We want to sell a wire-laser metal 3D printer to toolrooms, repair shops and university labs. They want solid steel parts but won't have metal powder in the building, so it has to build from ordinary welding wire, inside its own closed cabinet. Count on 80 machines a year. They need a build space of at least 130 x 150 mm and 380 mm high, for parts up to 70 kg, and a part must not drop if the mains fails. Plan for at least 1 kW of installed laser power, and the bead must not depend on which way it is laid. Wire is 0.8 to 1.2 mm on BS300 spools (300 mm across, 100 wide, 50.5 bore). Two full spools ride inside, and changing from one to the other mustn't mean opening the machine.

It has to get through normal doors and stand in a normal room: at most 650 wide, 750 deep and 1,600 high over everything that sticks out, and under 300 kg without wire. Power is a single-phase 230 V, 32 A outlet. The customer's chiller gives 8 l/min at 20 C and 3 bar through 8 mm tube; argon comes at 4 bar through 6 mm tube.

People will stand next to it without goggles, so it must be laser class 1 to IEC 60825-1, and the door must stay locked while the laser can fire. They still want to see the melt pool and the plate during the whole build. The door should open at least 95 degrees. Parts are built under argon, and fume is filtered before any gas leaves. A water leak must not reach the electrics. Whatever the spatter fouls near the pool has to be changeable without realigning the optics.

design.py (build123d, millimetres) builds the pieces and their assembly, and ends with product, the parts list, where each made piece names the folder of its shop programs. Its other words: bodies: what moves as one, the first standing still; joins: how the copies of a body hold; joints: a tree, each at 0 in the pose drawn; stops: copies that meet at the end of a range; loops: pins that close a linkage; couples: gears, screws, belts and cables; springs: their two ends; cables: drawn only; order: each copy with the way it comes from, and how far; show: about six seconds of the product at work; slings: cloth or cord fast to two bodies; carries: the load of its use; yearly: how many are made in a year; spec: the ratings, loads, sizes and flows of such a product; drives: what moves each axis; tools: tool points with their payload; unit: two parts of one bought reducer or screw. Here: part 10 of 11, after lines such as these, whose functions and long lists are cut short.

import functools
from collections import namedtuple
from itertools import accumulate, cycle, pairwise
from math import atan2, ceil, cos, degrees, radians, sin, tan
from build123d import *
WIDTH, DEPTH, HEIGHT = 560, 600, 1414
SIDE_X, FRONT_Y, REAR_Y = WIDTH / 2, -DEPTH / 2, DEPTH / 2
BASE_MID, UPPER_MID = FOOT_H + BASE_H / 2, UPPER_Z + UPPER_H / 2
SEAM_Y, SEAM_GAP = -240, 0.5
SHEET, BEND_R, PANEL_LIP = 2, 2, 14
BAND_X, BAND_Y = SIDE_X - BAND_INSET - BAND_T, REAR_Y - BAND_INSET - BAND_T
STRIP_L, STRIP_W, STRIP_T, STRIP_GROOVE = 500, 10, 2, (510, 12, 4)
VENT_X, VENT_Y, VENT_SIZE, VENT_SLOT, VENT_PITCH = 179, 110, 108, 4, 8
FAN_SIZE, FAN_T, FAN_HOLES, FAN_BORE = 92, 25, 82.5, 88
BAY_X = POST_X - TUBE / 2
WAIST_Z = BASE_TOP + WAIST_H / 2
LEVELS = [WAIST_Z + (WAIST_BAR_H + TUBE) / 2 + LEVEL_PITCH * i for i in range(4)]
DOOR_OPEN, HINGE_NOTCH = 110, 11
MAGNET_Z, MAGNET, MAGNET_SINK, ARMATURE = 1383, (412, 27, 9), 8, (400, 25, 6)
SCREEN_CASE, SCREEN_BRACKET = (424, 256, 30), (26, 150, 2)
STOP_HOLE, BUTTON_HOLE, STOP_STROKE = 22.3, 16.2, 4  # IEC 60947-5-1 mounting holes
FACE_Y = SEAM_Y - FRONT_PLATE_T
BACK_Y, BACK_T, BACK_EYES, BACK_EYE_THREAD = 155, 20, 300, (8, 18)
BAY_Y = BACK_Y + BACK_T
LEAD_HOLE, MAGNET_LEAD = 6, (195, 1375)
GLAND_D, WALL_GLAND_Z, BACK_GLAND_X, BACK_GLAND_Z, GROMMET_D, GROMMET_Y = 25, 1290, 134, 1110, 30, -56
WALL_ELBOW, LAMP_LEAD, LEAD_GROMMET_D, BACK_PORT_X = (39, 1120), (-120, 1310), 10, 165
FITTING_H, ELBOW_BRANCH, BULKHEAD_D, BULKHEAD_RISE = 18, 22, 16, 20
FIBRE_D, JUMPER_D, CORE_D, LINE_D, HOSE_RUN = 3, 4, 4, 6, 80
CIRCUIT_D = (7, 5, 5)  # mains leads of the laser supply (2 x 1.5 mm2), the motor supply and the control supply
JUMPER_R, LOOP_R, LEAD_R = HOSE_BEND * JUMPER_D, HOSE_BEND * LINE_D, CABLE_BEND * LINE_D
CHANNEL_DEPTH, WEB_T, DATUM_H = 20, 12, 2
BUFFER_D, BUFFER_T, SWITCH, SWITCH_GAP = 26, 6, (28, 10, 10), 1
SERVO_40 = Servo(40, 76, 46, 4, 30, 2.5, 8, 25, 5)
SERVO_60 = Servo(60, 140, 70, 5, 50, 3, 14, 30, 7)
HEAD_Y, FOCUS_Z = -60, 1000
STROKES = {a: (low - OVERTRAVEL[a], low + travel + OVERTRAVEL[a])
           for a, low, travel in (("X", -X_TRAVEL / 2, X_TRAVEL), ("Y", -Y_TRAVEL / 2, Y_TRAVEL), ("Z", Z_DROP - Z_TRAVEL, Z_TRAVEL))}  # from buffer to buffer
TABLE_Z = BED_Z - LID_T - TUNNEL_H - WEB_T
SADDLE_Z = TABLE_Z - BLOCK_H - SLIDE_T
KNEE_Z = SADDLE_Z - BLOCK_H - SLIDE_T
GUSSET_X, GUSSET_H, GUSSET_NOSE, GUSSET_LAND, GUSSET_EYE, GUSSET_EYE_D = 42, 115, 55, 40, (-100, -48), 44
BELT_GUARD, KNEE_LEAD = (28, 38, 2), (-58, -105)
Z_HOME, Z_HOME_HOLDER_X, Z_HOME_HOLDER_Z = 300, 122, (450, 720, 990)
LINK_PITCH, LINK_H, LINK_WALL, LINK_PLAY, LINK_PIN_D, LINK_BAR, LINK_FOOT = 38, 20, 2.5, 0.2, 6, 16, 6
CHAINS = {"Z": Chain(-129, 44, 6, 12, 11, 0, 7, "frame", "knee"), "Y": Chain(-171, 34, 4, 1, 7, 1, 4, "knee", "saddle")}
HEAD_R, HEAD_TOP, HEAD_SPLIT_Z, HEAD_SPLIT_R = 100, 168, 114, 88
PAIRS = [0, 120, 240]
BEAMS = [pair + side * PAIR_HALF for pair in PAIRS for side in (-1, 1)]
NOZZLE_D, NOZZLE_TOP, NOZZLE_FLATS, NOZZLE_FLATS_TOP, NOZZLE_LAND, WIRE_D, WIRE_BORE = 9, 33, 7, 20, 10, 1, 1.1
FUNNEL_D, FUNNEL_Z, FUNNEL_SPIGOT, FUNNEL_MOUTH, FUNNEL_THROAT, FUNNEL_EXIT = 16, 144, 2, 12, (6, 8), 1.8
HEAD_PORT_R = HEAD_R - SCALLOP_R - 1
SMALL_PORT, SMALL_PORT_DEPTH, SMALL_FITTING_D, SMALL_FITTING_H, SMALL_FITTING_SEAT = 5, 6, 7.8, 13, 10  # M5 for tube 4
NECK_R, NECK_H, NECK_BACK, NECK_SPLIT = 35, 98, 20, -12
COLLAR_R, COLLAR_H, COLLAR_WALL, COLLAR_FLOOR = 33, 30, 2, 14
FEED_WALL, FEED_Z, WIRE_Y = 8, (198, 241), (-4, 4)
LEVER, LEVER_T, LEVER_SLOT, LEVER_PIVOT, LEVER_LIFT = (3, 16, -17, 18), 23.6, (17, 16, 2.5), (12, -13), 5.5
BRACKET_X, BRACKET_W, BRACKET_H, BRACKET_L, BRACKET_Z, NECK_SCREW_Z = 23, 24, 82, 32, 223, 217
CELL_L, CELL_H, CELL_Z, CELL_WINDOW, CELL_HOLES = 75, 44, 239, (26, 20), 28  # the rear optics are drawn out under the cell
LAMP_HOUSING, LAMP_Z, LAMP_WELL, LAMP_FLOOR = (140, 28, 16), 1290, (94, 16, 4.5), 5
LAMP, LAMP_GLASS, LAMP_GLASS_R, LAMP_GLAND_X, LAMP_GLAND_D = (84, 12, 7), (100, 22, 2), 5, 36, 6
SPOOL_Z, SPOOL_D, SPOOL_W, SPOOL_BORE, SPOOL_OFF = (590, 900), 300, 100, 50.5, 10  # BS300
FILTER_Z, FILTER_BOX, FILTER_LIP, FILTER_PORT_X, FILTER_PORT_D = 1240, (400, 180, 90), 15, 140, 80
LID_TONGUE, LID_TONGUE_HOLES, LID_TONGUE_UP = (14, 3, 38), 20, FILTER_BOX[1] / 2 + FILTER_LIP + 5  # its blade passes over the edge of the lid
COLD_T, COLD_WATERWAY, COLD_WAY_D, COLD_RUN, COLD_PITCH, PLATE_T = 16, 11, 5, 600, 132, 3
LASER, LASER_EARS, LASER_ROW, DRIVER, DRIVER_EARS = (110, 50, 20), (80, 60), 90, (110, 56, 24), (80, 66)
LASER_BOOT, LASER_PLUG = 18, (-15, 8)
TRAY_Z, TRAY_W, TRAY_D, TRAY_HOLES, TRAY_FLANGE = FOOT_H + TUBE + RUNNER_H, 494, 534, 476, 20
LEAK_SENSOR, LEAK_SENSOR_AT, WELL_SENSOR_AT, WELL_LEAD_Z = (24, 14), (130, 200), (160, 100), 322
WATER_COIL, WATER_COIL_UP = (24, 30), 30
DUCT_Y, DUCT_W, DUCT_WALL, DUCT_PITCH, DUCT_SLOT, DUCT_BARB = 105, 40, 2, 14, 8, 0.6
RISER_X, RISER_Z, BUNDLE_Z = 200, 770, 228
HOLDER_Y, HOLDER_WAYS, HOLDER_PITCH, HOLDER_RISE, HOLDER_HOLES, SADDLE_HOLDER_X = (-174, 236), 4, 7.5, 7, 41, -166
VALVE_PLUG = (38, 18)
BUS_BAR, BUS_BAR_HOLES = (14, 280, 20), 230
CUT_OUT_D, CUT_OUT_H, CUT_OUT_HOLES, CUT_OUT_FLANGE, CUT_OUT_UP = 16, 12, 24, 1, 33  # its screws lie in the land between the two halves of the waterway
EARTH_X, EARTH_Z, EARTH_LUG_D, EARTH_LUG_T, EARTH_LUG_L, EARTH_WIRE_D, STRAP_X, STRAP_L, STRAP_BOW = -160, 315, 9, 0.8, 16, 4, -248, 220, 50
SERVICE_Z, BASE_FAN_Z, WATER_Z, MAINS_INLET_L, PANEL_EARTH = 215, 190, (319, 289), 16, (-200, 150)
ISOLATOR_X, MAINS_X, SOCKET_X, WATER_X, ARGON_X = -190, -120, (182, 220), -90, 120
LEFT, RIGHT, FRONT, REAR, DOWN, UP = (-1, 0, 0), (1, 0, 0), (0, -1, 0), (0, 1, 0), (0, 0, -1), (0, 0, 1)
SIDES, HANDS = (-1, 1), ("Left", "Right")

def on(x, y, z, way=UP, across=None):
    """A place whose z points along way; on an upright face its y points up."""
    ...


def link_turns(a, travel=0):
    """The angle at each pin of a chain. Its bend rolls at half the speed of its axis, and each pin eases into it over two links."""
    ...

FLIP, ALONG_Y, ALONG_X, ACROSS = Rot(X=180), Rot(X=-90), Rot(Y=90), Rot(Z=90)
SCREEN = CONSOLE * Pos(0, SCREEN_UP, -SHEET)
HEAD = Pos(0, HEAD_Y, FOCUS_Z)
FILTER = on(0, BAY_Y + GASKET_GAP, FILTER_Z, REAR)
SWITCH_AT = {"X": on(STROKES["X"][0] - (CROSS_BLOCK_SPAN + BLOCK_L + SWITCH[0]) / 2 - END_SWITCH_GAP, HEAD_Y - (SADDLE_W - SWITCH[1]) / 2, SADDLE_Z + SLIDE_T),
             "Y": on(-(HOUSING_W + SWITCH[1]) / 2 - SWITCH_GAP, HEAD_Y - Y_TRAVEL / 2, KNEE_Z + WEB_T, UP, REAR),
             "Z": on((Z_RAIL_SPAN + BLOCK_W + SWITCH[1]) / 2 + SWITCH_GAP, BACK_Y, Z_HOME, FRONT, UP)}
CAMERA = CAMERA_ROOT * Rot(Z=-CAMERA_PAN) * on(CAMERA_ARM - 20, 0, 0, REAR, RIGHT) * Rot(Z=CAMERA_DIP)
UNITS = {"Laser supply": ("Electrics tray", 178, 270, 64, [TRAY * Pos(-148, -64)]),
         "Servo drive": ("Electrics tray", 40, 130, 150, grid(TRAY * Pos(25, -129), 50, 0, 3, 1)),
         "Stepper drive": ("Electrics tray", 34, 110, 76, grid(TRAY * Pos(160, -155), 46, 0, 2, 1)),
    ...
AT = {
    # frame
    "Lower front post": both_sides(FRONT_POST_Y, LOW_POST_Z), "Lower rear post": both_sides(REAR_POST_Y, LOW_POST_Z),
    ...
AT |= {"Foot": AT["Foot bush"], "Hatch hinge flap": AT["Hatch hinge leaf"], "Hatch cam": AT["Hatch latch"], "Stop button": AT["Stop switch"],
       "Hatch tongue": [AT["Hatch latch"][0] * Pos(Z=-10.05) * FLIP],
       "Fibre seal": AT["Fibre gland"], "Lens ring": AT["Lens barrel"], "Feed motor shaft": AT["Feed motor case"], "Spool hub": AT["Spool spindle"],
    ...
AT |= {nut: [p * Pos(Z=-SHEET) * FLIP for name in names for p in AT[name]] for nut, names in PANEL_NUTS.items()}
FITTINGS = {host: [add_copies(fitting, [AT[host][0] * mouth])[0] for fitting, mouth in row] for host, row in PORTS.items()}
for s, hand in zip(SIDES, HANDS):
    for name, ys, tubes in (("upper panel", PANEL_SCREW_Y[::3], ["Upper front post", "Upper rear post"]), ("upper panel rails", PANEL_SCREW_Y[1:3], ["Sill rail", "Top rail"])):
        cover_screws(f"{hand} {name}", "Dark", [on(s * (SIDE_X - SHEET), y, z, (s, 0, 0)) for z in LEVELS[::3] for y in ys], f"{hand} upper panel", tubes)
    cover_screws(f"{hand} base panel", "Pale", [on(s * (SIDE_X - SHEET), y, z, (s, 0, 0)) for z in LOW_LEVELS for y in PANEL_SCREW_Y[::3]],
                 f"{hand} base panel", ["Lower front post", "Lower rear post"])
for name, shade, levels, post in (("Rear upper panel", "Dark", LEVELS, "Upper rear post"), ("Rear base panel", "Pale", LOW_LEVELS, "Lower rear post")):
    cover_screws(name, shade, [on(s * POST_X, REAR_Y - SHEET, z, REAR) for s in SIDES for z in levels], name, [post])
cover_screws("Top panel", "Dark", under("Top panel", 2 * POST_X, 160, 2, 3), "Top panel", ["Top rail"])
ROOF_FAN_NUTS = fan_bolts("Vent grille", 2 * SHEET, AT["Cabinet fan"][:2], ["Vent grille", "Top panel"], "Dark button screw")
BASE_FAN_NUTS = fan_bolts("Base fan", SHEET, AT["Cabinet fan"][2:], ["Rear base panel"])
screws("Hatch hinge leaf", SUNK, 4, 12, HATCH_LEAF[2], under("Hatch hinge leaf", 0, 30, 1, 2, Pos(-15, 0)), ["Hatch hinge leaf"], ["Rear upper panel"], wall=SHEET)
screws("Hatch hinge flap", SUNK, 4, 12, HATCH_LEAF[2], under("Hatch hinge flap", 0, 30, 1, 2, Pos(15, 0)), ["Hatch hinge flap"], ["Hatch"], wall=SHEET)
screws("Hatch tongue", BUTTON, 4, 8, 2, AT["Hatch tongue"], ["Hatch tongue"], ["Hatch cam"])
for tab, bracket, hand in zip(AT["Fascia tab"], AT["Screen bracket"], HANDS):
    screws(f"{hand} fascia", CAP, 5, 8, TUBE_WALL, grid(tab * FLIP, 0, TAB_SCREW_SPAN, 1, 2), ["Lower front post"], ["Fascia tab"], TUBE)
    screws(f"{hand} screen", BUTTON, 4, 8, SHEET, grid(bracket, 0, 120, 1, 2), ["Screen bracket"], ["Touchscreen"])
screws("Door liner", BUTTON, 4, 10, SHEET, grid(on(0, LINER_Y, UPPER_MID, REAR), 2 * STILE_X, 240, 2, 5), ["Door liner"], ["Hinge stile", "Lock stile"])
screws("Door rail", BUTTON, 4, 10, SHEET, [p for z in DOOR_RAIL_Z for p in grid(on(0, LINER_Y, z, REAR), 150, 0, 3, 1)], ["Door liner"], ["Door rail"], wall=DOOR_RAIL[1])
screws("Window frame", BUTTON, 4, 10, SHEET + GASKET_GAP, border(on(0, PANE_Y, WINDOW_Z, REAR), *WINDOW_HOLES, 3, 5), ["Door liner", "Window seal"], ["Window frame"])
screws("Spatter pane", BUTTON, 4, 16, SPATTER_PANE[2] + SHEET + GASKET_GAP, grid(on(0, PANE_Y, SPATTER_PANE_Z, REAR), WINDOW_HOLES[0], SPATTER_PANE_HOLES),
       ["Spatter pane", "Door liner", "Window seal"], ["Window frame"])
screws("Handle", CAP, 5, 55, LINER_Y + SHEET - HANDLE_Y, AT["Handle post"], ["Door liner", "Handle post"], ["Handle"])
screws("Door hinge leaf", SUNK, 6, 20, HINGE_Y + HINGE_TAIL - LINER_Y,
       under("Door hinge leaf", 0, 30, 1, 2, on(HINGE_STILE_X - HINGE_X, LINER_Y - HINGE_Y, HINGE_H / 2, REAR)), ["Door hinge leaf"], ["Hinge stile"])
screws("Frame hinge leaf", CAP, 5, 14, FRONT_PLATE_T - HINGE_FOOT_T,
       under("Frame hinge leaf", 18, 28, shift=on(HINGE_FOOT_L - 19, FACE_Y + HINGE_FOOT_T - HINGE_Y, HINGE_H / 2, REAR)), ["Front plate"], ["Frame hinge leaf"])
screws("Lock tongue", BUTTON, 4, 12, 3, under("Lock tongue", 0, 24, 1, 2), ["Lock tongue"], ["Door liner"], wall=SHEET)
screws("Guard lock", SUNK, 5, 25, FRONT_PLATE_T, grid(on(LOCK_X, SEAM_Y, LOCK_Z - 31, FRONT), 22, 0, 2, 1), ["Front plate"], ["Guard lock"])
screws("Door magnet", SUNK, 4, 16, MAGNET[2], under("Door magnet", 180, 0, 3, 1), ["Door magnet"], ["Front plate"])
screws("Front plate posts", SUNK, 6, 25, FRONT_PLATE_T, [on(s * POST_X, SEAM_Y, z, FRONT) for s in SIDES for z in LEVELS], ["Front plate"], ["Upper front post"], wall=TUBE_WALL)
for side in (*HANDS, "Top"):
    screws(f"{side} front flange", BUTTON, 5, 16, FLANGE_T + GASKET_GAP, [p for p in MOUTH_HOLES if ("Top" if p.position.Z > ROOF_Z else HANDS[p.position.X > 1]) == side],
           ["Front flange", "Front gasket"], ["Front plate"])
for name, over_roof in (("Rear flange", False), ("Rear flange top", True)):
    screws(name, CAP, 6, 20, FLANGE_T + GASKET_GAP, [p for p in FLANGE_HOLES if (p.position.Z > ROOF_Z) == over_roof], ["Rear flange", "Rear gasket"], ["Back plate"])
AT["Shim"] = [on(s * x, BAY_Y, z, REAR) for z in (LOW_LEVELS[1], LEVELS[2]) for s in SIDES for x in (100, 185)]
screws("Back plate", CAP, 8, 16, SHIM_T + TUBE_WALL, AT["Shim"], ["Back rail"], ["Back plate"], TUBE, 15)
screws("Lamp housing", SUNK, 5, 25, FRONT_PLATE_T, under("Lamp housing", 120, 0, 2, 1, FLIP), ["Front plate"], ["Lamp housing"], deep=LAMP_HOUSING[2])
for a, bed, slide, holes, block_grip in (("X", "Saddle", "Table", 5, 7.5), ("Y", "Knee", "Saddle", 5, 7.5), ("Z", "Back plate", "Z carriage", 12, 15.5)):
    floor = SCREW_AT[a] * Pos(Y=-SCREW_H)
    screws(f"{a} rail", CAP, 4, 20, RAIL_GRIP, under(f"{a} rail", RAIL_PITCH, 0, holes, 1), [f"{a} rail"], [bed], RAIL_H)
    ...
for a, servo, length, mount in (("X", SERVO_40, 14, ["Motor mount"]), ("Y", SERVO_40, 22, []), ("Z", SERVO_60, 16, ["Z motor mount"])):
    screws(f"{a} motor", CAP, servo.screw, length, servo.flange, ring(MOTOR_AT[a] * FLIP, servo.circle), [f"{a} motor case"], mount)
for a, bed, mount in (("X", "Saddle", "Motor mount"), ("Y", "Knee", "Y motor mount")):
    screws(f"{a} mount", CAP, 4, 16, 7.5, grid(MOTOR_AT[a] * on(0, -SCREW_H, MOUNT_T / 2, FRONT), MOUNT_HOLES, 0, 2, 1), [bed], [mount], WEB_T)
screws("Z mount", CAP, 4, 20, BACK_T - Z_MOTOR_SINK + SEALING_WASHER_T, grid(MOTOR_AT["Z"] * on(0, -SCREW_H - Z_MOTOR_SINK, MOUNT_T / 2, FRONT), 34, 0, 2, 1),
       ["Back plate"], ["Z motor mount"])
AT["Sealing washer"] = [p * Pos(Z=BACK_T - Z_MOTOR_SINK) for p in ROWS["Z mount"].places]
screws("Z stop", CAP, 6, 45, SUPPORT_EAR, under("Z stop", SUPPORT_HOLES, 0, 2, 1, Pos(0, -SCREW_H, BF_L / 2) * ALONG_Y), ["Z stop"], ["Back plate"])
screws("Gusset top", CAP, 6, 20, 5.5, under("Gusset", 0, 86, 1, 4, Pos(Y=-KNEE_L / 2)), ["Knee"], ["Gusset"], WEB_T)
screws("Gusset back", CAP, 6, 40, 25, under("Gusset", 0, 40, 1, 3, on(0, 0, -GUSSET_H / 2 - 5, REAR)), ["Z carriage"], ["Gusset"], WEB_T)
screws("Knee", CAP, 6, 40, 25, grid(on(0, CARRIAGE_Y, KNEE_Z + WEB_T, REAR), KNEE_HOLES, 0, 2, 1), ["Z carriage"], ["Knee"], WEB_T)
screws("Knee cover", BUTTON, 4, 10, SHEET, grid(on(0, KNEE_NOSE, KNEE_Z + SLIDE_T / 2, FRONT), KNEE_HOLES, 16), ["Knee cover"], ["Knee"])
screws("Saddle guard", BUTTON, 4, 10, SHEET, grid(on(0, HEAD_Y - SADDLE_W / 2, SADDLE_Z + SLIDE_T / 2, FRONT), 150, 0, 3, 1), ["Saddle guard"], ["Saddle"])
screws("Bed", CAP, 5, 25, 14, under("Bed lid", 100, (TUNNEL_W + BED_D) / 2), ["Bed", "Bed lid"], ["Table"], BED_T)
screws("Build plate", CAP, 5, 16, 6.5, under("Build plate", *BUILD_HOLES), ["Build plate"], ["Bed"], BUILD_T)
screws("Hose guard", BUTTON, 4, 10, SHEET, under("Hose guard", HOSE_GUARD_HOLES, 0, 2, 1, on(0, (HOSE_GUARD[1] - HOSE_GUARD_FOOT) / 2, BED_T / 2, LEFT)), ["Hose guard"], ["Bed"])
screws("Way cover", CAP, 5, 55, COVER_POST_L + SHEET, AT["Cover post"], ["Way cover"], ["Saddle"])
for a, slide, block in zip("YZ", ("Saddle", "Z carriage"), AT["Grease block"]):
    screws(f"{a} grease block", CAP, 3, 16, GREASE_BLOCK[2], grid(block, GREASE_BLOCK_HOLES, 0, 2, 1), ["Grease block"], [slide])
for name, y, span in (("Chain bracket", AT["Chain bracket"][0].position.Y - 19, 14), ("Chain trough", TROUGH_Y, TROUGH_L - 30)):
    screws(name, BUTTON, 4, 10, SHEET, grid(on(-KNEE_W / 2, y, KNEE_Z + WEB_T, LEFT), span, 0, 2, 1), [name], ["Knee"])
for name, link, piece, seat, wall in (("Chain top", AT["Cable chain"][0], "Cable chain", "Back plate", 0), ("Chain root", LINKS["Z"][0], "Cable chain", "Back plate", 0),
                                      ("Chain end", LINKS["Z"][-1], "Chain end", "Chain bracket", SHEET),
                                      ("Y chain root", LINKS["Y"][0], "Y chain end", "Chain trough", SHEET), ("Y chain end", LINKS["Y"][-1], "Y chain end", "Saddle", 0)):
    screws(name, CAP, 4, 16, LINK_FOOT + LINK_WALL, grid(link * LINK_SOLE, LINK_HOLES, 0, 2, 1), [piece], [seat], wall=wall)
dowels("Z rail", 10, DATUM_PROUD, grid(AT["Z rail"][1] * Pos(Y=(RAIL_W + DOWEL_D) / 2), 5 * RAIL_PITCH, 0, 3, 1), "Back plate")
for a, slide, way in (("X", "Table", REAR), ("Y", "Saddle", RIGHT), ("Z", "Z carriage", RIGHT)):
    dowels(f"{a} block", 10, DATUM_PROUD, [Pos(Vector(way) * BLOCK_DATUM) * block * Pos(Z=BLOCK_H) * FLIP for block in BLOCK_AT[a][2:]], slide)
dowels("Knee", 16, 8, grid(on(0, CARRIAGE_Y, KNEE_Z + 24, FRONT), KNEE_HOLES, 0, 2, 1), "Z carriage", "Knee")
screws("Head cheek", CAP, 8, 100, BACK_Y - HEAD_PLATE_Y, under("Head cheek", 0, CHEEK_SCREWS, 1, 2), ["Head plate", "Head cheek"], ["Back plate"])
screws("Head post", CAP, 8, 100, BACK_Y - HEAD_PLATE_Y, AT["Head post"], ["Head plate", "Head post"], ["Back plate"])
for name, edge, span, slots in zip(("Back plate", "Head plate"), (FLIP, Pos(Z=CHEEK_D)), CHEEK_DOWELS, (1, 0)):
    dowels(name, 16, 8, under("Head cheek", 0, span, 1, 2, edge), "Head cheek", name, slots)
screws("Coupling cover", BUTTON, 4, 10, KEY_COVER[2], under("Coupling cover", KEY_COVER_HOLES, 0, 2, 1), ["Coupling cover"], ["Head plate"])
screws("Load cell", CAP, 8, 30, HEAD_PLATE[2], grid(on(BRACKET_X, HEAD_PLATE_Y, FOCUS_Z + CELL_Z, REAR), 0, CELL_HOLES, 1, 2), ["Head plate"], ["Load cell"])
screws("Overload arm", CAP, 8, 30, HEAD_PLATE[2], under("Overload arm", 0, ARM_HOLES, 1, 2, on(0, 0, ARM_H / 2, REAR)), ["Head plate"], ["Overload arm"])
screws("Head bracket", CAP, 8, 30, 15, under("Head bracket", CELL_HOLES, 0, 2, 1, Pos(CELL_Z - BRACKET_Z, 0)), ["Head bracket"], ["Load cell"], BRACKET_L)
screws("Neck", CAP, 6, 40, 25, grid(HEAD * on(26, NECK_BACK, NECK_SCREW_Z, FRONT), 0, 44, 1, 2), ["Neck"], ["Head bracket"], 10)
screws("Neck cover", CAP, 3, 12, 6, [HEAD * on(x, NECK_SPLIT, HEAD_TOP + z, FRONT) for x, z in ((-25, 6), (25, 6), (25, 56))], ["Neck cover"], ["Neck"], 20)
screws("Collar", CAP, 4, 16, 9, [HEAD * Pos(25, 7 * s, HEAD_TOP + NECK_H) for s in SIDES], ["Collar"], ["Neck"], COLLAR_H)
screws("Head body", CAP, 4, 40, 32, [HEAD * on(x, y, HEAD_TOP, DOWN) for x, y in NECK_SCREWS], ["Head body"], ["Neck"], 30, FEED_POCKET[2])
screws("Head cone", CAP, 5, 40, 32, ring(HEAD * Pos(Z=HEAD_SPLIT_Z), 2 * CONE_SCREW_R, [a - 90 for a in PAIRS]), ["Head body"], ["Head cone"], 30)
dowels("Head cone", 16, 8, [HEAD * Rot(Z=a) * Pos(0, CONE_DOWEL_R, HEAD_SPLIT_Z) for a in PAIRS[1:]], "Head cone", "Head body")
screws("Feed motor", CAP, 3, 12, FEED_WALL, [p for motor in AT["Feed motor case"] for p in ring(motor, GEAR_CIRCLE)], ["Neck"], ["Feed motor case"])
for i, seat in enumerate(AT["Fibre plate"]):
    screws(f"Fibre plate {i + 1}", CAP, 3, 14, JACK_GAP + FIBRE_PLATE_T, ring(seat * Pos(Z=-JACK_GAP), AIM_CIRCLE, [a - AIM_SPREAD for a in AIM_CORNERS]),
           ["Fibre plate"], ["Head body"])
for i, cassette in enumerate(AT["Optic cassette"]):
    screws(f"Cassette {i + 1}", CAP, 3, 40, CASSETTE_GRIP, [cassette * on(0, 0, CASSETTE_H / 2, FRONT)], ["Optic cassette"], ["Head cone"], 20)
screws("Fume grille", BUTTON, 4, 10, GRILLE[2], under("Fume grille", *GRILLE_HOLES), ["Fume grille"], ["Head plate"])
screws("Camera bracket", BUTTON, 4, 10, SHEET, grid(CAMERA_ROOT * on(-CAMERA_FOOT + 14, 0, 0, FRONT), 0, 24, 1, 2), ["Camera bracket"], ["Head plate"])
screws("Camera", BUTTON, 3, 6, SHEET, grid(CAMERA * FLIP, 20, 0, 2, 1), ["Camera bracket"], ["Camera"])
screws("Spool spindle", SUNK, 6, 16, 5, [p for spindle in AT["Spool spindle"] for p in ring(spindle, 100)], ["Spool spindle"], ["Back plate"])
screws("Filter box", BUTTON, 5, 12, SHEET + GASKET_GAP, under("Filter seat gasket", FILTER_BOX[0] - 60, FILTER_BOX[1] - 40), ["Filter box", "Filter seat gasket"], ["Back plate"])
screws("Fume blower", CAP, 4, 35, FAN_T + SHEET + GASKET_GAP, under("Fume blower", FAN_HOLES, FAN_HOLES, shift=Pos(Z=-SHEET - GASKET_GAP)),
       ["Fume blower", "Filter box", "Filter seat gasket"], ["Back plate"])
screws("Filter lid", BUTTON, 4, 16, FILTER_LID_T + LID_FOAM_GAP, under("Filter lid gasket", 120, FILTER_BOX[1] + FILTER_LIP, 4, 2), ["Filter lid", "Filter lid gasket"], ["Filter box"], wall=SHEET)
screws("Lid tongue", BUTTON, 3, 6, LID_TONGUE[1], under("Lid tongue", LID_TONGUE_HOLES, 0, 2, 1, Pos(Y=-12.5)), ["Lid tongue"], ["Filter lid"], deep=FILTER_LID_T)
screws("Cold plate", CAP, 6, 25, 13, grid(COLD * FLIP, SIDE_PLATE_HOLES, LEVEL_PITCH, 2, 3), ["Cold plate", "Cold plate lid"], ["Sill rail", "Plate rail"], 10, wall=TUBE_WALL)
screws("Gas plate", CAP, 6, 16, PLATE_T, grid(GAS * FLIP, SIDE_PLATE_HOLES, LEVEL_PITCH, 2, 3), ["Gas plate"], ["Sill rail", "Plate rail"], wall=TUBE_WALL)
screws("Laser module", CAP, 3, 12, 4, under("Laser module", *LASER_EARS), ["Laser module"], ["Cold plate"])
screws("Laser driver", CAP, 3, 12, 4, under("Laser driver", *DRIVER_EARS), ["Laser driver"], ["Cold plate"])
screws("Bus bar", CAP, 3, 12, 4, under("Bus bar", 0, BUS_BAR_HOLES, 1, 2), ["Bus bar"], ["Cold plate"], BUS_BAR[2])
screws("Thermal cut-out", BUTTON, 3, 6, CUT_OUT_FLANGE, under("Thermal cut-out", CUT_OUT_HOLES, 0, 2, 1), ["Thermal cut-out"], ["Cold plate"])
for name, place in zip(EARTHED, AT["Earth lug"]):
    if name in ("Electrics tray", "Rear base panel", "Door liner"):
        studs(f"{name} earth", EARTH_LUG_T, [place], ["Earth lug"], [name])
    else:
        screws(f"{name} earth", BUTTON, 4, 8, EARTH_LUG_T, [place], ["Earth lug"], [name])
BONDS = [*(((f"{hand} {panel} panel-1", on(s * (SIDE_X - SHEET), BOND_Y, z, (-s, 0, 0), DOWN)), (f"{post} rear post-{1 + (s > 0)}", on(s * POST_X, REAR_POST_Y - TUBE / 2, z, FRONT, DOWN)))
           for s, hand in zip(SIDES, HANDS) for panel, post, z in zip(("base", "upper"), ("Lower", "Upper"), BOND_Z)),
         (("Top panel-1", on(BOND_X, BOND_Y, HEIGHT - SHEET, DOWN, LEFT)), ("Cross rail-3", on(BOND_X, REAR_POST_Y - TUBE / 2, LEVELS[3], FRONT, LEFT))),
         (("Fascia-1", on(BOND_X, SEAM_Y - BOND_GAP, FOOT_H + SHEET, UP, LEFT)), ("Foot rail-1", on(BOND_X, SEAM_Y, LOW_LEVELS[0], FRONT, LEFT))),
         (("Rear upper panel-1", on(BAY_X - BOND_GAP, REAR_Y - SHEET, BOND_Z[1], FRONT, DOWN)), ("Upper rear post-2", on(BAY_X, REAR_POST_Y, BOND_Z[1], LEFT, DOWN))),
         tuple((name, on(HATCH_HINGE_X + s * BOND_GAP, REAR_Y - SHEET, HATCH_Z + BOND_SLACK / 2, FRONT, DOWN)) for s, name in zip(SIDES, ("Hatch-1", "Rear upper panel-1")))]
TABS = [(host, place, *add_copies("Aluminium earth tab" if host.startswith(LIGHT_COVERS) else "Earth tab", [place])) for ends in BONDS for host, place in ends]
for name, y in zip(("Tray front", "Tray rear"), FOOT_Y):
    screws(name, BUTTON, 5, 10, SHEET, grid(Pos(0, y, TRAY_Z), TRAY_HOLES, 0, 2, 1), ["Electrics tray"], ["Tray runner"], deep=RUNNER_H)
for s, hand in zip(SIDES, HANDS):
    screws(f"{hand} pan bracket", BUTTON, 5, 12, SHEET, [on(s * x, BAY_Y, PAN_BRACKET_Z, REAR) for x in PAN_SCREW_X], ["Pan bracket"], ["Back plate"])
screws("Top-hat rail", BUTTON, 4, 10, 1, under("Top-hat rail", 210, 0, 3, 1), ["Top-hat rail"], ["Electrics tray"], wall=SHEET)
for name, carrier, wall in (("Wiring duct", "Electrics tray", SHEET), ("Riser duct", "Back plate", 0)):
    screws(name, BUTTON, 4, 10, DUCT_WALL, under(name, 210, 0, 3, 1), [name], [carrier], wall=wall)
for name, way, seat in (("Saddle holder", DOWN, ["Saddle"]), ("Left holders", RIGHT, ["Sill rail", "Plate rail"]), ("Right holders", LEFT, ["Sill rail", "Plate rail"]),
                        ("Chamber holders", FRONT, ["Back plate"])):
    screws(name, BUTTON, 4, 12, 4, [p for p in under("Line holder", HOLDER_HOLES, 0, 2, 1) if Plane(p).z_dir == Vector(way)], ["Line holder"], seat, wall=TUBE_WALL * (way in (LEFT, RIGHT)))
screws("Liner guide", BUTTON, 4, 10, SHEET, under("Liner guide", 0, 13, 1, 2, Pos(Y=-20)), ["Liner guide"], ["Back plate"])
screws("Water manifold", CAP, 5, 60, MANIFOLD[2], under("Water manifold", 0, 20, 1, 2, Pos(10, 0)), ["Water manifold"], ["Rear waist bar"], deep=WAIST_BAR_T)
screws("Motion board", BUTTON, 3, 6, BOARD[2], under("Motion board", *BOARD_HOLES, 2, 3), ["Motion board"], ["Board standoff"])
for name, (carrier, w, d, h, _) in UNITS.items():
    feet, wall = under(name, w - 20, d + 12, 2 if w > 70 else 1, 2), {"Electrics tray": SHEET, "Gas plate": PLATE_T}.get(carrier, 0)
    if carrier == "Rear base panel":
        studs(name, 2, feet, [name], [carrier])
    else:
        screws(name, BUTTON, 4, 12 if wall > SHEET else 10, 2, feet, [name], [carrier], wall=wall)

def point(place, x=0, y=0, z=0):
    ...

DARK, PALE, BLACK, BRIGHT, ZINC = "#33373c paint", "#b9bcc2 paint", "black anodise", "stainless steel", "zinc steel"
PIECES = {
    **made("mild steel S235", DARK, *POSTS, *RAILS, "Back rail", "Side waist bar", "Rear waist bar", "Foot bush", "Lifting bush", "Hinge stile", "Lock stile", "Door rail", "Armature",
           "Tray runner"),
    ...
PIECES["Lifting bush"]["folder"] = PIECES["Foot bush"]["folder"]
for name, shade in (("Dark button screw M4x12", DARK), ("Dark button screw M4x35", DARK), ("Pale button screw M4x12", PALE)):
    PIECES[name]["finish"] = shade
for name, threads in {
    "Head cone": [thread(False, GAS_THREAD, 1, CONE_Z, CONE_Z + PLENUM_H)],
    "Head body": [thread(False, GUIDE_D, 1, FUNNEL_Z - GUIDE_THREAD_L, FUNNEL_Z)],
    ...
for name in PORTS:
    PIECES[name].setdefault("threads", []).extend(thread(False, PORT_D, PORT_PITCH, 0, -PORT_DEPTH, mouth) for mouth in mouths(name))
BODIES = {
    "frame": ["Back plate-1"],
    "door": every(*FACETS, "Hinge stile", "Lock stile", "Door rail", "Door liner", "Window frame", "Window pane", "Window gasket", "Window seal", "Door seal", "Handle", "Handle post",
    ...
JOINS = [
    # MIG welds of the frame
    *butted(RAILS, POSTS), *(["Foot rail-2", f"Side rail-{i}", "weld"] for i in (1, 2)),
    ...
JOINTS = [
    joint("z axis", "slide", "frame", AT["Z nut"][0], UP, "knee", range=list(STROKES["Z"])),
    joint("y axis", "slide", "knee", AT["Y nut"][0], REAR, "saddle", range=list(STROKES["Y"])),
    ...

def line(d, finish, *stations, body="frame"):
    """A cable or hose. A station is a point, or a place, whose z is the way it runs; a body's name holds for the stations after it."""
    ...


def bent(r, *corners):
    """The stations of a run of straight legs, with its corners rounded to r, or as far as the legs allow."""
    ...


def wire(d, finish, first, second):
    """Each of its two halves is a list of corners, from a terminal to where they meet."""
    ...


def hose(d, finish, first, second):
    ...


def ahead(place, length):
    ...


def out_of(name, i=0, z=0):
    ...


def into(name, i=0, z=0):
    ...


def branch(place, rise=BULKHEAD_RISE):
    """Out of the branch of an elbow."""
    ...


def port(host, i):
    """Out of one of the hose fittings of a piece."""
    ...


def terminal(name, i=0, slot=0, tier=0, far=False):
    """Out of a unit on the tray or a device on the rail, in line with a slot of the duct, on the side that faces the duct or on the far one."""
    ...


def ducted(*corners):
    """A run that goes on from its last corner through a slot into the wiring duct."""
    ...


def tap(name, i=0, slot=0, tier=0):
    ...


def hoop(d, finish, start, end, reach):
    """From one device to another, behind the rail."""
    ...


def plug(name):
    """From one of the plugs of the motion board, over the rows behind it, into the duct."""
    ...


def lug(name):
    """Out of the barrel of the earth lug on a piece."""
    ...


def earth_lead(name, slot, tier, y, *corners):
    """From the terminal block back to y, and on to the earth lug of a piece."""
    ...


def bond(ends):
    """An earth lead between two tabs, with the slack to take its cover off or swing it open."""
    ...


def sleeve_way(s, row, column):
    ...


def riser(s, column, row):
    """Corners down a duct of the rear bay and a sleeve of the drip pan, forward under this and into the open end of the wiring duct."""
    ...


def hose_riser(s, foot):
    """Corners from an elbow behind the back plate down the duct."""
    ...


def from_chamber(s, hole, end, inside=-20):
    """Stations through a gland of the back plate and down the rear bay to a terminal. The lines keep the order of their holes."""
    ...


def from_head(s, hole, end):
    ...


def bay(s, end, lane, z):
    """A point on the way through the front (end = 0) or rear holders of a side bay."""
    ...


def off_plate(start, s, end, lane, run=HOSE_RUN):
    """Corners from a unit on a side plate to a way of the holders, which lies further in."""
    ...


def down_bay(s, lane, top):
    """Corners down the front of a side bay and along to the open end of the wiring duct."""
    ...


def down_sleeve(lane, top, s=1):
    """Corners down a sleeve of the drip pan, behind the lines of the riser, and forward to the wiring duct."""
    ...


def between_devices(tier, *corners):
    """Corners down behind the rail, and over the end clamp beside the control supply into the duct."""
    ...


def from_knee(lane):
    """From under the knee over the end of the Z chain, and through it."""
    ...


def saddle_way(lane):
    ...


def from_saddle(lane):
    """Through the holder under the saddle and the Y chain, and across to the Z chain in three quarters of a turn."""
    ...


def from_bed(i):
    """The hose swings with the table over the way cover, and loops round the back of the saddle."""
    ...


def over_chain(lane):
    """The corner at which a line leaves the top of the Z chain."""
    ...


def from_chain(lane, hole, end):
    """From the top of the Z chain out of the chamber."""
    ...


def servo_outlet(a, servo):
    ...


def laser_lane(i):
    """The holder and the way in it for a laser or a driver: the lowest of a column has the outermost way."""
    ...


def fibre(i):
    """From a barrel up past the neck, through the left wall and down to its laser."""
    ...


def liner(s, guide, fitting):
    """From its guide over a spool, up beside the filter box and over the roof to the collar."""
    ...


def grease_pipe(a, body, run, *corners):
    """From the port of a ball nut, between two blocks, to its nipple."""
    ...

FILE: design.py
def arch(start, end, rise=50, upright=0):
    """A short water hose between two fittings on the head, bowed out to keep its radius."""
    up, run = (Plane(start).z_dir + Plane(end).z_dir + Vector(UP) * upright).normalized(), end.position - start.position
    centre = Plane(start.position + run / 2 + up * rise, run - up * run.dot(up), up).location
    return line(JUMPER_D, WATER, start, *(centre * Rot(Y=a) * on(0, 0, max(JUMPER_R, run.length / 2 + 8), RIGHT) for a in (-90, 0, 90)), end * FLIP)


def jacket(i):
    return out_of("Jacket fitting", i % len(AT["Jacket fitting"]), SMALL_FITTING_H)


def laser_lead(i):
    """From a driver, behind the rail, to its module. The lowest driver serves the highest module, so that the leads nest."""
    ends = [AT[name][k] * Pos(size[0] / 2 + LASER_PLUG[1], y, LASER[2] / 2)
            for name, k, size, y in (("Laser driver", i, DRIVER, 0), ("Laser module", i + 2 - 2 * (i % 3), LASER, LASER_PLUG[0]))]
    x, y, z = bay(-1, *laser_lane(i), LEVELS[1])
    return wire(5, DC, *([end, (end.position.X, y, end.position.Z), (end.position.X, y, z + s * 36), (x, y, z + s * 16)] for end, s in zip(ends, SIDES)))


def mains(k, finish):
    """One core from the inlet by the isolator and the line filter to the terminals."""
    s, line_filter, reach = SIDES[k], AT["Line filter"][0], UNITS["Line filter"][2] / 2
    inlet, outlet = (line_filter * on(0, way * reach, 22 + 4 * s, (0, way, 0)) for way in (1, -1))
    switched, end = AT["Isolator"][0] * on(0, -11, -24 - 4 * s, FRONT), terminal("Terminal block", 0, 0, k, True)
    drop = end * Pos(Z=26 - 6 * k)
    return [wire(CORE_D, finish, *([place, (place.position.X, 246, place.position.Z)] for place in
                                   (Pos(Z=4 * s) * out_of("Mains inlet", 0, -MAINS_INLET_L), Pos(Z=4 * s) * out_of("Isolator", 0, -38)))),
            wire(CORE_D, finish, ahead(switched, switched.position.Z - inlet.position.Z), [inlet]),
            wire(CORE_D, finish, [*ahead(outlet, 16), Pos(Z=-50) * outlet * Pos(Z=16)], [end, drop, (*point(drop)[:2], outlet.position.Z - 50)])]


def gas_lead(name, lane):
    """From the underside of a unit on the gas plate to the rear of the bay."""
    x, y, z = point(AT[name][0], -UNITS[name][1] / 2, 0, 20)
    return wire(4, SIGNAL, [(x, y, z), (x, y, z - 25), (x, BAY_Y, z - 25), bay(1, 1, lane, z - 25), bay(1, 1, lane, WAIST_Z), *down_sleeve(lane + 1, 345 - 12 * lane)], plug(name))


WATER, ARGON, LEAD_BLACK, SIGNAL, DC, SERVO, EARTH = "blue plastic", "white plastic", "black rubber", "grey plastic", "red plastic", "orange plastic", "#9bc400 plastic"
DUCT_LANES = cycle((-5, 0, 5))
GAP_X, HEAD_LOOP = 5 * DUCT_PITCH, BACK_PORT_X / sin(radians(PAIRS[1])) - HEAD_PORT_R - FITTING_H
MOTOR_DRIVES = {f"{a} drive": ("Servo drive", i) for i, a in enumerate("XYZ")} | {f"Feed drive {i + 1}": ("Stepper drive", i) for i in range(len(FEED_Z))}
# Supplies: mains 230 V 22 A, live and neutral, by inlet, isolator, line filter and terminals to three breakers. Breaker 1 (16 A) feeds the laser supply,
# 48 V 62 A, and breaker 2 (6 A) the motor supply, 48 V 10 A, both through the two contactors in series; breaker 3 (4 A) feeds the control supply, 24 V 10 A.
# Laser supply: six drivers, each 30 V 14 A to its module; the thermal cut-out on the cold plate opens their interlock. Motor supply: servo drives 1 to 3
# (X and Y 3 A by the chains, Z 10 A with its brake) and stepper drives 1 and 2 (feeders, 1.2 A), each by one cable for power and feedback. These are the
# currents in the windings: at full speed and rated thrust all five draw 260 W, 5.4 A. What Z returns as it sinks, 47 W at most, goes into the brake resistor.
# Control supply: computer, screen, motion board, safety relay.
# The stop button and the contacts of guard lock and lid switch go to the safety relay, which drops the coils of both contactors; their mirror contacts lie in its reset loop, and
# its signal contact reports to the motion board. The board powers the lock's solenoid to free the door, and stops the lasers and shuts the water valve
# if a flow switch or a leak sensor opens.
# Valves, meters, switches, load cell, fans, magnet and lamps go to the motion board (24 V 3.7 A). Tray, frame, back plate, door and every cover are earthed.
CABLES = [
    *(fibre(i) for i in range(len(BEAMS))),
    # wire, from the spool through its liner to the collar; the first is threaded to the focus, the second waits in the funnel
    *(line(WIRE_D, BRIGHT, (s * (SPOOL_D / 2 - 9.5), guide.position.Y, z - 15), guide * Pos(Z=-4), guide * Pos(Z=1)) for s, z, guide in zip(SIDES, SPOOL_Z, AT["Guide fitting"])),
    *(liner(*ends) for ends in zip(SIDES, AT["Guide fitting"], AT["Liner fitting"])),
    line(WIRE_D, BRIGHT, *(HEAD * on(0, y, z, DOWN) for y, z in ((WIRE_Y[0], HEAD_TOP + NECK_H + COLLAR_FLOOR + 1), (WIRE_Y[0], HEAD_TOP), (0, FUNNEL_Z + 4), (0, 1)))),
    line(WIRE_D, BRIGHT, *(HEAD * on(0, WIRE_Y[1], z, DOWN) for z in (HEAD_TOP + NECK_H + COLLAR_FLOOR + 1, HEAD_TOP - 2))),
    # water: by its valve to the manifold, through the cold plate and the flow switch, and back to the open tank of the chiller
    *(hose(8, WATER, ahead(branch(inlet), 31), ahead(port("Water manifold", 3 * i + 1), 31)) for i, inlet in enumerate(AT["Service inlet"] + AT["Water valve"])),
    hose(8, WATER, [*ahead(port("Water manifold", 3), 30), *((x, 262, 315) for x in (-120, port("Cold plate", 1).position.X))], ahead(port("Cold plate", 1), 83)),
    hose(8, WATER, ahead(port("Cold plate", 0), port("Flow switch", 1).position.Y - port("Cold plate", 0).position.Y), [port("Flow switch", 1)]),
    hose(8, WATER, [port("Flow switch", 0)], [port("Water manifold", 0)]),
    # the second branch: through the back plate to the head, then to the bed and back by its own flow switch.
    # The two moving lines are spatter-proof polyurethane tube 6 x 4, as in welding cells: smooth, sized outside for push-in fittings, and rated for chains at radius 60.
    hose(6, WATER, ahead(port("Water manifold", 5), 29), hose_riser(1, 488)),
    hose(6, WATER, [port("Back plate", 3)], ahead(port("Head body", 2), HEAD_LOOP)),
    line(6, WATER, *from_bed(1), *bent(LOOP_R, over_chain(1) * Pos(Z=-12), over_chain(1), port("Back plate", 1) * Pos(Z=-ELBOW_BRANCH), *ahead(port("Head body", 1), HEAD_LOOP)[::-1])),
    line(6, WATER, *from_bed(0), *bent(LOOP_R, over_chain(0) * Pos(Z=-18), over_chain(0), *ahead(port("Back plate", 1), 30)[::-1])),
    hose(6, WATER, hose_riser(-1, port("Head flow switch", 0).position.Z), ahead(port("Head flow switch", 0), 8)),
    hose(6, WATER, ahead(port("Head flow switch", 1), 16), ahead(port("Water manifold", 2), 61.5)),
    # a branch of the head's water passes through the six jackets in turn; the rear hose spans the feed motors and the overload arm
    arch(out_of("Branch fitting", 1, SMALL_FITTING_H), jacket(2)), arch(jacket(1), out_of("Branch fitting", 0, SMALL_FITTING_H)),
    *(arch(jacket(2 * i + 1), jacket(2 * i + 2), *bow) for i, bow in enumerate(((45,), (50,), (115, 4), (50,), (45,)), 1)),
    # argon: inlet, regulator, valve, flow controller, chamber wall, head
    hose(6, ARGON, [*ahead(branch(AT["Gas inlet"][0]), 40), (BAY_X - HOLDER_RISE, 250, WATER_Z[1]), bay(1, 1, 0, 390)], off_plate(port("Gas regulator", 0), 1, 1, 0)),
    hose(6, ARGON, [port("Gas regulator", 1)], [port("Gas valve", 0)]),
    hose(6, ARGON, *(off_plate(port(name, 1), 1, 0, 2) for name in ("Gas valve", "Flow controller"))),
    hose(6, ARGON, off_plate(port("Flow controller", 0), 1, 1, 0), [*ahead(branch(AT["Wall elbow"][0]), 10), bay(1, 1, 0, LEVELS[2] + HOSE_RUN)]),
    hose(6, ARGON, ahead(into("Wall elbow", 0, -FITTING_H), 50), ahead(port("Head body", 0), 40)),
    # all gas leaves behind the filters: a sample by the oxygen meter and the relief valve, the rest by the vent valve
    hose(6, ARGON, [*ahead(branch(AT["Wall elbow"][1]), 64), bay(1, 0, 2, branch(AT["Wall elbow"][1]).position.Z)], off_plate(port("Oxygen meter", 1), 1, 0, 2)),
    hose(6, ARGON, [port("Oxygen meter", 0)], [port("Relief valve", 0)]),
    # grease
    grease_pipe("Y", "saddle", 23, (-56, HEAD_Y)), grease_pipe("Z", "knee", 9, (30.5, 117), (30.5, 133)),

    # motors
    line(6, SERVO, "saddle", *bent(LEAD_R, *ahead(servo_outlet("X", SERVO_40), 30), *(Pos(0, y, z) * saddle_way(2) for y, z in ((30, 44), (30, 0), (8, 0)))),
         *from_saddle(2), *from_chain(2, 3, tap("Servo drive", 0, 0, 6))),
    line(6, SERVO, "knee", servo_outlet("Y", SERVO_40), (0, -80, KNEE_Z - 84), AT["Gusset"][0] * on(0, *GUSSET_EYE, LEFT), (-92, 50, KNEE_Z - 62), *from_knee(5),
         *from_chain(5, 0, tap("Servo drive", 1, 0, 6))),
    line(6, SERVO, servo_outlet("Z", SERVO_60), on(62, 126, 1152, DOWN), on(90, 104, 1128, RIGHT), (120, 94, 1122),
         *from_chamber(1, 0, tap("Servo drive", 2, 0, 6), -50)),
    *(line(5, LEAD_BLACK, motor * on(-21, 0, -70, LEFT), (-64 - 8 * i, 45, 1160), on(0, 58, 1092 - 7 * i, RIGHT), (105, 42 - 6 * i, 1098), *from_head(1, 4 - i, tap("Stepper drive", i, 0, 6)))
      for i, motor in enumerate(AT["Feed motor case"])),
    # mains
    *mains(0, "#6b3f1d plastic"), *mains(1, "#3d8fdc plastic"),
    *(hoop(CIRCUIT_D[i], LEAD_BLACK, ("Terminal block", 0, slot, tier), ("Breaker", i, 0, tier), 62 + 6 * (i > 1)) for i, (slot, tier) in enumerate(((1, 0), (2, 1), (1, 1)))),
    *(lead for i in (0, 1) for lead in (wire(CIRCUIT_D[i], LEAD_BLACK, tap("Breaker", i, 0, i), tap("Contactor", 0, i, i)),
                                        hoop(CIRCUIT_D[i], LEAD_BLACK, ("Contactor", 0, i, i), ("Contactor", 1, i - 1, i), 58))),
    wire(CIRCUIT_D[0], LEAD_BLACK, tap("Contactor", 1, -1), tap("Laser supply", 0, 2)), wire(CIRCUIT_D[1], LEAD_BLACK, tap("Contactor", 1, 0, 1), tap("Motor supply", 0, -2)),
    wire(CIRCUIT_D[2], LEAD_BLACK, tap("Breaker", 2, 0, 2), tap("Control supply", 0, -2, 2)),
    # protective earth, in a star from the terminal block; a strap bridges the hinges
    wire(EARTH_WIRE_D, EARTH, *([place, (x, 238, z), (x, 238, TRAY_Z + 62)] for place in (Pos(X=7) * out_of("Mains inlet", 0, -MAINS_INLET_L), terminal("Terminal block", 0, 0, 2, True))
                                for x, _, z in [place.position])),
    earth_lead("Electrics tray", -1, 0, 245), earth_lead("Rear waist bar", -1, 1, 242, (-210, 242, 150), *((*sleeve_way(-1, 2, 1), z) for z in (195, 325)), (-228, 260, 350), (-228, 260, WAIST_Z)),
    earth_lead("Rear base panel", -2, 0, 268, (-224, 268, PANEL_EARTH[1])),
    earth_lead("Back plate", -2, 1, 250, (-224, 250, 150), *((*sleeve_way(-1, 2, 2), z) for z in (195, 306)), (-228, 232, 306), (-228, 195, EARTH_Z)),
    line(EARTH_WIRE_D, EARTH, lug("Front plate"), on(STRAP_X + STRAP_BOW, FACE_Y - 3.5, UPPER_MID - 30), "door", lug("Door liner") * FLIP),
    *(bond(ends) for ends in BONDS),
    # 48 V and 24 V
    *(line(6, finish, *bent(20, *ahead(start, 22), Pos(Z=170 - 40 * k) * start * Pos(Z=22), *(bay(-1, 0, k, z) for z in (300 - 40 * k, 459 - 7 * k)), (-264 + 8 * k, -115, 444), end))
      for k, finish in enumerate((DC, LEAD_BLACK)) for start, end in [(terminal("Laser supply", 0, k - 5, 1, True), AT["Bus bar"][0] * Pos(BUS_BAR[0] / 2, 4.5 - BUS_BAR[1] / 2, 16 - 8 * k))]),
    *(line(5, DC, *(driver * on(-x, 0, DRIVER[2] / 2, RIGHT) for x in ((COLD_PITCH - BUS_BAR[0]) / 2, DRIVER[0] / 2))) for driver in AT["Laser driver"]),
    *(laser_lead(i) for i in range(len(BEAMS))),
    *(wire(5, DC, tap("Motor supply", 0, k // 2, 2 + k % 2), tap(name, i, 0, 5)) for k, (name, i) in enumerate(MOTOR_DRIVES.values())),
    wire(4, DC, ahead(terminal("Servo drive", 2, far=True), 30), ahead(terminal("Brake resistor", far=True), 24)),
    *(wire(4, DC, tap("Control supply", 0, slot), end) for slot, end in ((1, tap("Computer")), (0, plug("Supply")), (-1, tap("Safety relay")))),
    # safety circuit and screen
    *(wire(d, SIGNAL, ducted(start, start * Pos(Z=30), (x, -120, start.position.Z), (x, -70, TRAY_Z + 69)), tap("Safety relay", 0, 0, tier))
      for d, start, x, tier in ((5, into("Stop switch", 0, -38), 16 * DUCT_PITCH, 4), (3, into("Reset button", 0, -30), 15 * DUCT_PITCH, 3))),
    wire(5, SIGNAL, [AT["Guard lock"][0] * Pos(0, -108, 20), AT["Guard lock"][0] * Pos(0, -200, 20), (226, HOLDER_Y[0] + 4, 500), *down_bay(1, 2, 450)], tap("Safety relay", 0, 0, 2)),
    *(hoop(3, DC, ("Safety relay", 0, 0, 3 + i), ("Contactor", i, 0, 3 + i), 62) for i in (0, 1)),
    *(wire(3, SIGNAL, tap(*start), tap(*end)) for start, end in ((("Safety relay", 0, 0, 5), ("Contactor", 0, 0, 3)), (("Contactor", 0, 1, 3), ("Contactor", 1, -1, 3)),
                                                                  (("Contactor", 1, 0, 3), ("Safety relay", 0, 0, 6)))),
    wire(3, SIGNAL, tap("Safety relay", 0, 0, 1), plug("Safety relay")),
    wire(3, SIGNAL, [*(AT["Guard lock"][0] * Pos(10, y, 20) for y in (-108, -200)), (218, -150, 500), (218, -150, BUNDLE_Z), (218, DUCT_Y - 15, BUNDLE_Z), (218, DUCT_Y - 15, TRAY_Z + 45)],
         plug("Guard lock")),
    line(6, LEAD_BLACK, SCREEN * Pos(108, 0, -SCREEN_CASE[2]) * FLIP, on(108, -130, TRAY_Z + 35, REAR), terminal("Computer", 0, -4, 1, True) * FLIP),
    line(3, SIGNAL, into("Power button", 0, -30), on(238, -130, TRAY_Z + 35, REAR), terminal("Computer", 0, 4, 0, True) * FLIP),
    # data
    *(wire(5, SIGNAL, [out_of("Data socket", i, -30), (x, DUCT_Y + 12, SERVICE_Z), (x, DUCT_Y + 12, TRAY_Z + 29)], tap("Computer", 0, 3 * i - 1, 1)) for i, x in enumerate(SOCKET_X)),
    line(5, LEAD_BLACK, CAMERA * on(-10, -14.5, 14.5, FRONT), *from_head(-1, 4, tap("Computer", 0, -4, 1))),
    wire(4, SIGNAL, tap("Computer", 0, -3, 1), plug("Computer")),
    *(wire(3, SIGNAL, tap(name, i, 1 if name == "Servo drive" else 2 * i - 1, 5), plug(axis)) for axis, (name, i) in MOTOR_DRIVES.items()),
    wire(3, SIGNAL, [AT["Laser driver"][3] * Pos(DRIVER[0] / 2 + x, -19, DRIVER[2] / 2) for x in (0, 30)] + down_bay(-1, 3, 470), plug("Laser drivers")),
    *(line(3, SIGNAL, *(Pos(Z=-s * DRIVER[1] / 2) * on(*point(AT["Laser driver"][i + (s > 0)], z=DRIVER[2] / 2)) for s in SIDES)) for i in (0, 1, 3, 4)),
    wire(3, SIGNAL, *([Pos(Z=DRIVER[1] / 2 + up) * out_of("Laser driver", i, DRIVER[2] - 2) for up in (0, 14)] for i in (2, 5))),
    # switches and load cell
    wire(3, SIGNAL, *(off_plate(start, -1, 0, 3, 30) for start in (AT["Thermal cut-out"][0] * Pos(0, -CUT_OUT_D / 2, 8), AT["Laser driver"][5] * Pos(DRIVER[0] / 2, 19, 8)))),
    line(3, SIGNAL, "saddle", SWITCH_AT["X"] * on(-SWITCH[0] / 2, 0, SWITCH[2] / 2, LEFT), *(on(-184, HEAD_Y + y, TABLE_Z + 3, REAR) for y in (-28, 40)),
         on(-156, HEAD_Y + 102, SADDLE_Z + 24, DOWN), *from_saddle(3), *from_chain(3, 2, plug("X home"))),
    line(3, SIGNAL, "knee", SWITCH_AT["Y"] * on(SWITCH[0] / 2, 0, SWITCH[2] / 2, RIGHT), (-48, -110, KNEE_Z + WEB_T + 12),
         *bent(9, *((*KNEE_LEAD, KNEE_Z + z) for z in (WEB_T, -30)), (-70, 30, KNEE_Z - 75), (-121, 70, KNEE_Z - 75)), *from_knee(4), *from_chain(4, 1, plug("Y home"))),
    line(3, SIGNAL, SWITCH_AT["Z"] * on(SWITCH[0] / 2, 0, SWITCH[2] / 2, RIGHT), *(on(Z_HOME_HOLDER_X - 1.5 * HOLDER_PITCH, BACK_Y - HOLDER_RISE, z) for z in Z_HOME_HOLDER_Z),
         on(100, 130, 1090), on(116, 128, BACK_GLAND_Z + 7, RIGHT), *from_chamber(1, 1, plug("Z home"))),
    line(3, SIGNAL, AT["Load cell"][0] * Pos(CELL_L / 2 - 10, 0, BRACKET_W / 2), on(100, 55, 1180, DOWN), (124, 48, 1122), *from_head(1, 2, plug("Load cell"))),
    # the two flow switches and the two leak sensors lie in series; that of the well is looped in at that of the pan
    wire(4, SIGNAL, *(ahead(AT[name][0] * on(s * UNITS[name][1] / 2, 0, z, (s, 0, 0)), 15) for name, s, z in (("Flow switch", -1, 28), ("Head flow switch", 1, 28)))),
    wire(4, SIGNAL, [*ahead(AT["Head flow switch"][0] * on(-UNITS["Head flow switch"][1] / 2, 0, 25, LEFT), 20)], [AT["Leak sensor"][0] * Pos(-LEAK_SENSOR[0] / 2, 0, LEAK_SENSOR[1] / 2)]),
    wire(4, SIGNAL, [*ahead(out_of("Leak sensor", 0, LEAK_SENSOR[1]), 52), *down_sleeve(0, 308)], plug("Flow switch")),
    wire(3, SIGNAL, [out_of("Leak sensor", 1, LEAK_SENSOR[1]), (*WELL_SENSOR_AT, WELL_LEAD_Z), *((234, y, WELL_LEAD_Z) for y in (WELL_SENSOR_AT[1], LEAK_SENSOR_AT[1]))],
         [*(AT["Leak sensor"][0] * Pos(x, 0, LEAK_SENSOR[1] / 2) for x in (LEAK_SENSOR[0] / 2, 30)), (LEAK_SENSOR_AT[0] + 30, LEAK_SENSOR_AT[1], WELL_LEAD_Z)]),
    wire(4, SIGNAL, [*ahead(AT["Water valve"][0] * on(-WATER_COIL[0] / 2, 0, WATER_COIL_UP + WATER_COIL[1] - 8, LEFT), 20), (-160, 238, 307), *down_sleeve(0, 307, -1)], plug("Water valve")),
    # fans
    *(wire(3, SIGNAL, [*((s * VENT_X, y, HEIGHT - SHEET - FAN_T / 2) for y in (VENT_Y + FAN_SIZE / 2, 223)), (s * 222, 223, HEIGHT - SHEET - FAN_T / 2), (s * 222, 223, 1130), *riser(s, 3, 0)],
           plug(f"{hand} fan")) for s, hand in zip(SIDES, HANDS)),
    wire(3, SIGNAL, between_devices(4, *((x, REAR_Y - SHEET - FAN_T / 2, BASE_FAN_Z - 30) for x in (FAN_SIZE / 2, GAP_X))), plug("Base fan")),
    wire(3, SIGNAL, [*(FILTER * Pos(-x, 0, SHEET + FAN_T / 2) for x in (FILTER_PORT_X + FAN_SIZE / 2, FILTER_BOX[0] / 2 + 14)), (212, 214, 1130), *riser(1, 3, 1)], plug("Fume blower")),
    # lamp, magnet, gas plate and light band
    wire(3, SIGNAL, [*ahead(out_of("Lamp gland", 0, (LAMP[1] - LAMP_HOUSING[1]) / 2), 32), *ahead(out_of("Lead grommet", 1, -30), 48), *down_bay(1, 1, LAMP_LEAD[1])], plug("Chamber lamp")),
    wire(3, SIGNAL, [*((MAGNET_LEAD[0], y, MAGNET_LEAD[1]) for y in (FACE_Y + MAGNET_SINK, HOLDER_Y[0] - 11)), *down_bay(1, 0, MAGNET_LEAD[1])], plug("Door magnet")),
    gas_lead("Flow controller", 1), gas_lead("Oxygen meter", 2),
    wire(4, SIGNAL, [AT["Gas valve"][0] * Pos(UNITS["Gas valve"][1] / 2 + VALVE_PLUG[1], VALVE_PLUG[0] + y, 14) for y in (0, 80)] + [(262, -150, 500), *down_bay(1, 3, 460)], plug("Gas valve")),
    *(wire(3, SIGNAL, [*((s * x, (SEAM_Y + BAND_Y) / 2, z) for x, z in ((BAND_X + STRIP_T, WAIST_Z), (226, WAIST_Z))), *((s * 226, -90, z) for z in (WAIST_Z, BUNDLE_Z)),
                       *((s * 226, DUCT_Y - 8, z) for z in (BUNDLE_Z, TRAY_Z + 35))],
           plug(f"{hand} light")) for s, hand in zip(SIDES, HANDS)),
    wire(3, SIGNAL, [(-231, y, z) for y, z in ((-BAND_Y - STRIP_T, WAIST_Z), (-140, WAIST_Z), (-140, BUNDLE_Z), (DUCT_Y, BUNDLE_Z), (DUCT_Y, TRAY_Z + 35))], plug("Front light")),
    wire(3, SIGNAL, [(0, BAND_Y + STRIP_T, WAIST_Z), (0, 262, WAIST_Z), (0, 262, 360), (170, 262, 360), *down_sleeve(1, 345)], plug("Rear light")),
    # the switch of the filter lid, over the filter box and down the left riser
    wire(3, SIGNAL, [AT["Lid switch"][0] * Pos(0, -UNITS["Lid switch"][2] / 2, 54), (*sleeve_way(-1, 1, 3), FILTER_Z + LID_TONGUE_UP), *riser(-1, 3, 1)[1:]],
         tap("Safety relay", 0, 0, 5.5)),
]


def glide(*moves):
    pose, steps = {}, []
    for seconds, ends in moves:
        ways = {name: end - pose.get(name, 0) for name, end in ends.items()}
        rolled = {a: f"{a.lower()} axis" for a in CHAINS if f"{a.lower()} axis" in ends}
        count = max((ceil(abs(ways[axis]) / LINK_PITCH) for axis in rolled.values()), default=1)
        for left in reversed(range(count)):
            move = {name: end - ways[name] * left / count for name, end in ends.items()}
            move |= {f"{a.lower()} chain pin {i}": link_turns(a, move[axis])[i] - link_turns(a)[i]
                     for a, axis in rolled.items() for i in range(1, CHAINS[a].rolling) if i != CHAINS[a].closing}
            steps.append({"move": {name: round(value, 2) for name, value in move.items()}, "seconds": round(seconds / count, 2), "steady": True})
        pose |= ends
    return steps


product = {
    "name": "Wire-laser metal 3D printer",
    "yearly": 80,
    "pieces": PIECES, "bodies": BODIES, "joins": JOINS, "joints": JOINTS,

    "stops": [*({"joint": f"{a.lower()} axis", "at": at, "between": [f"{a} nut-1", f"{end} buffer-{i}"]}
                for a, i, ends in (("X", 1, STROKES["X"]), ("Y", 2, STROKES["Y"]), ("Z", 3, STROKES["Z"][::-1]))
                for end, at in zip(("Near", "Far"), ends)),
              {"joint": "door", "at": 0, "between": ["Armature-1", "Door magnet-1"]},
              {"joint": "door", "at": DOOR_OPEN, "between": ["Door hinge leaf-1", "Frame hinge leaf-1"]},
              {"joint": "hatch", "at": 0, "between": ["Hatch-1", "Hatch strip-1"]},
              {"joint": "hatch", "at": 180, "between": ["Hatch hinge flap-1", "Hatch hinge leaf-1"]},
              *({"joint": "stop button", "at": at, "between": ["Stop button-1", "Stop switch-1"]} for at in (0, STOP_STROKE)),
              *({"joint": f"lever {i}", "at": 0, "between": [f"Idler outer ring-{i}", f"Feed wheel-{i}"]} for i in (1, 2)),
              *({"joint": f"lever {i}", "at": LEVER_LIFT, "between": [f"Feed lever-{i}", "Neck-1"]} for i in (1, 2))],
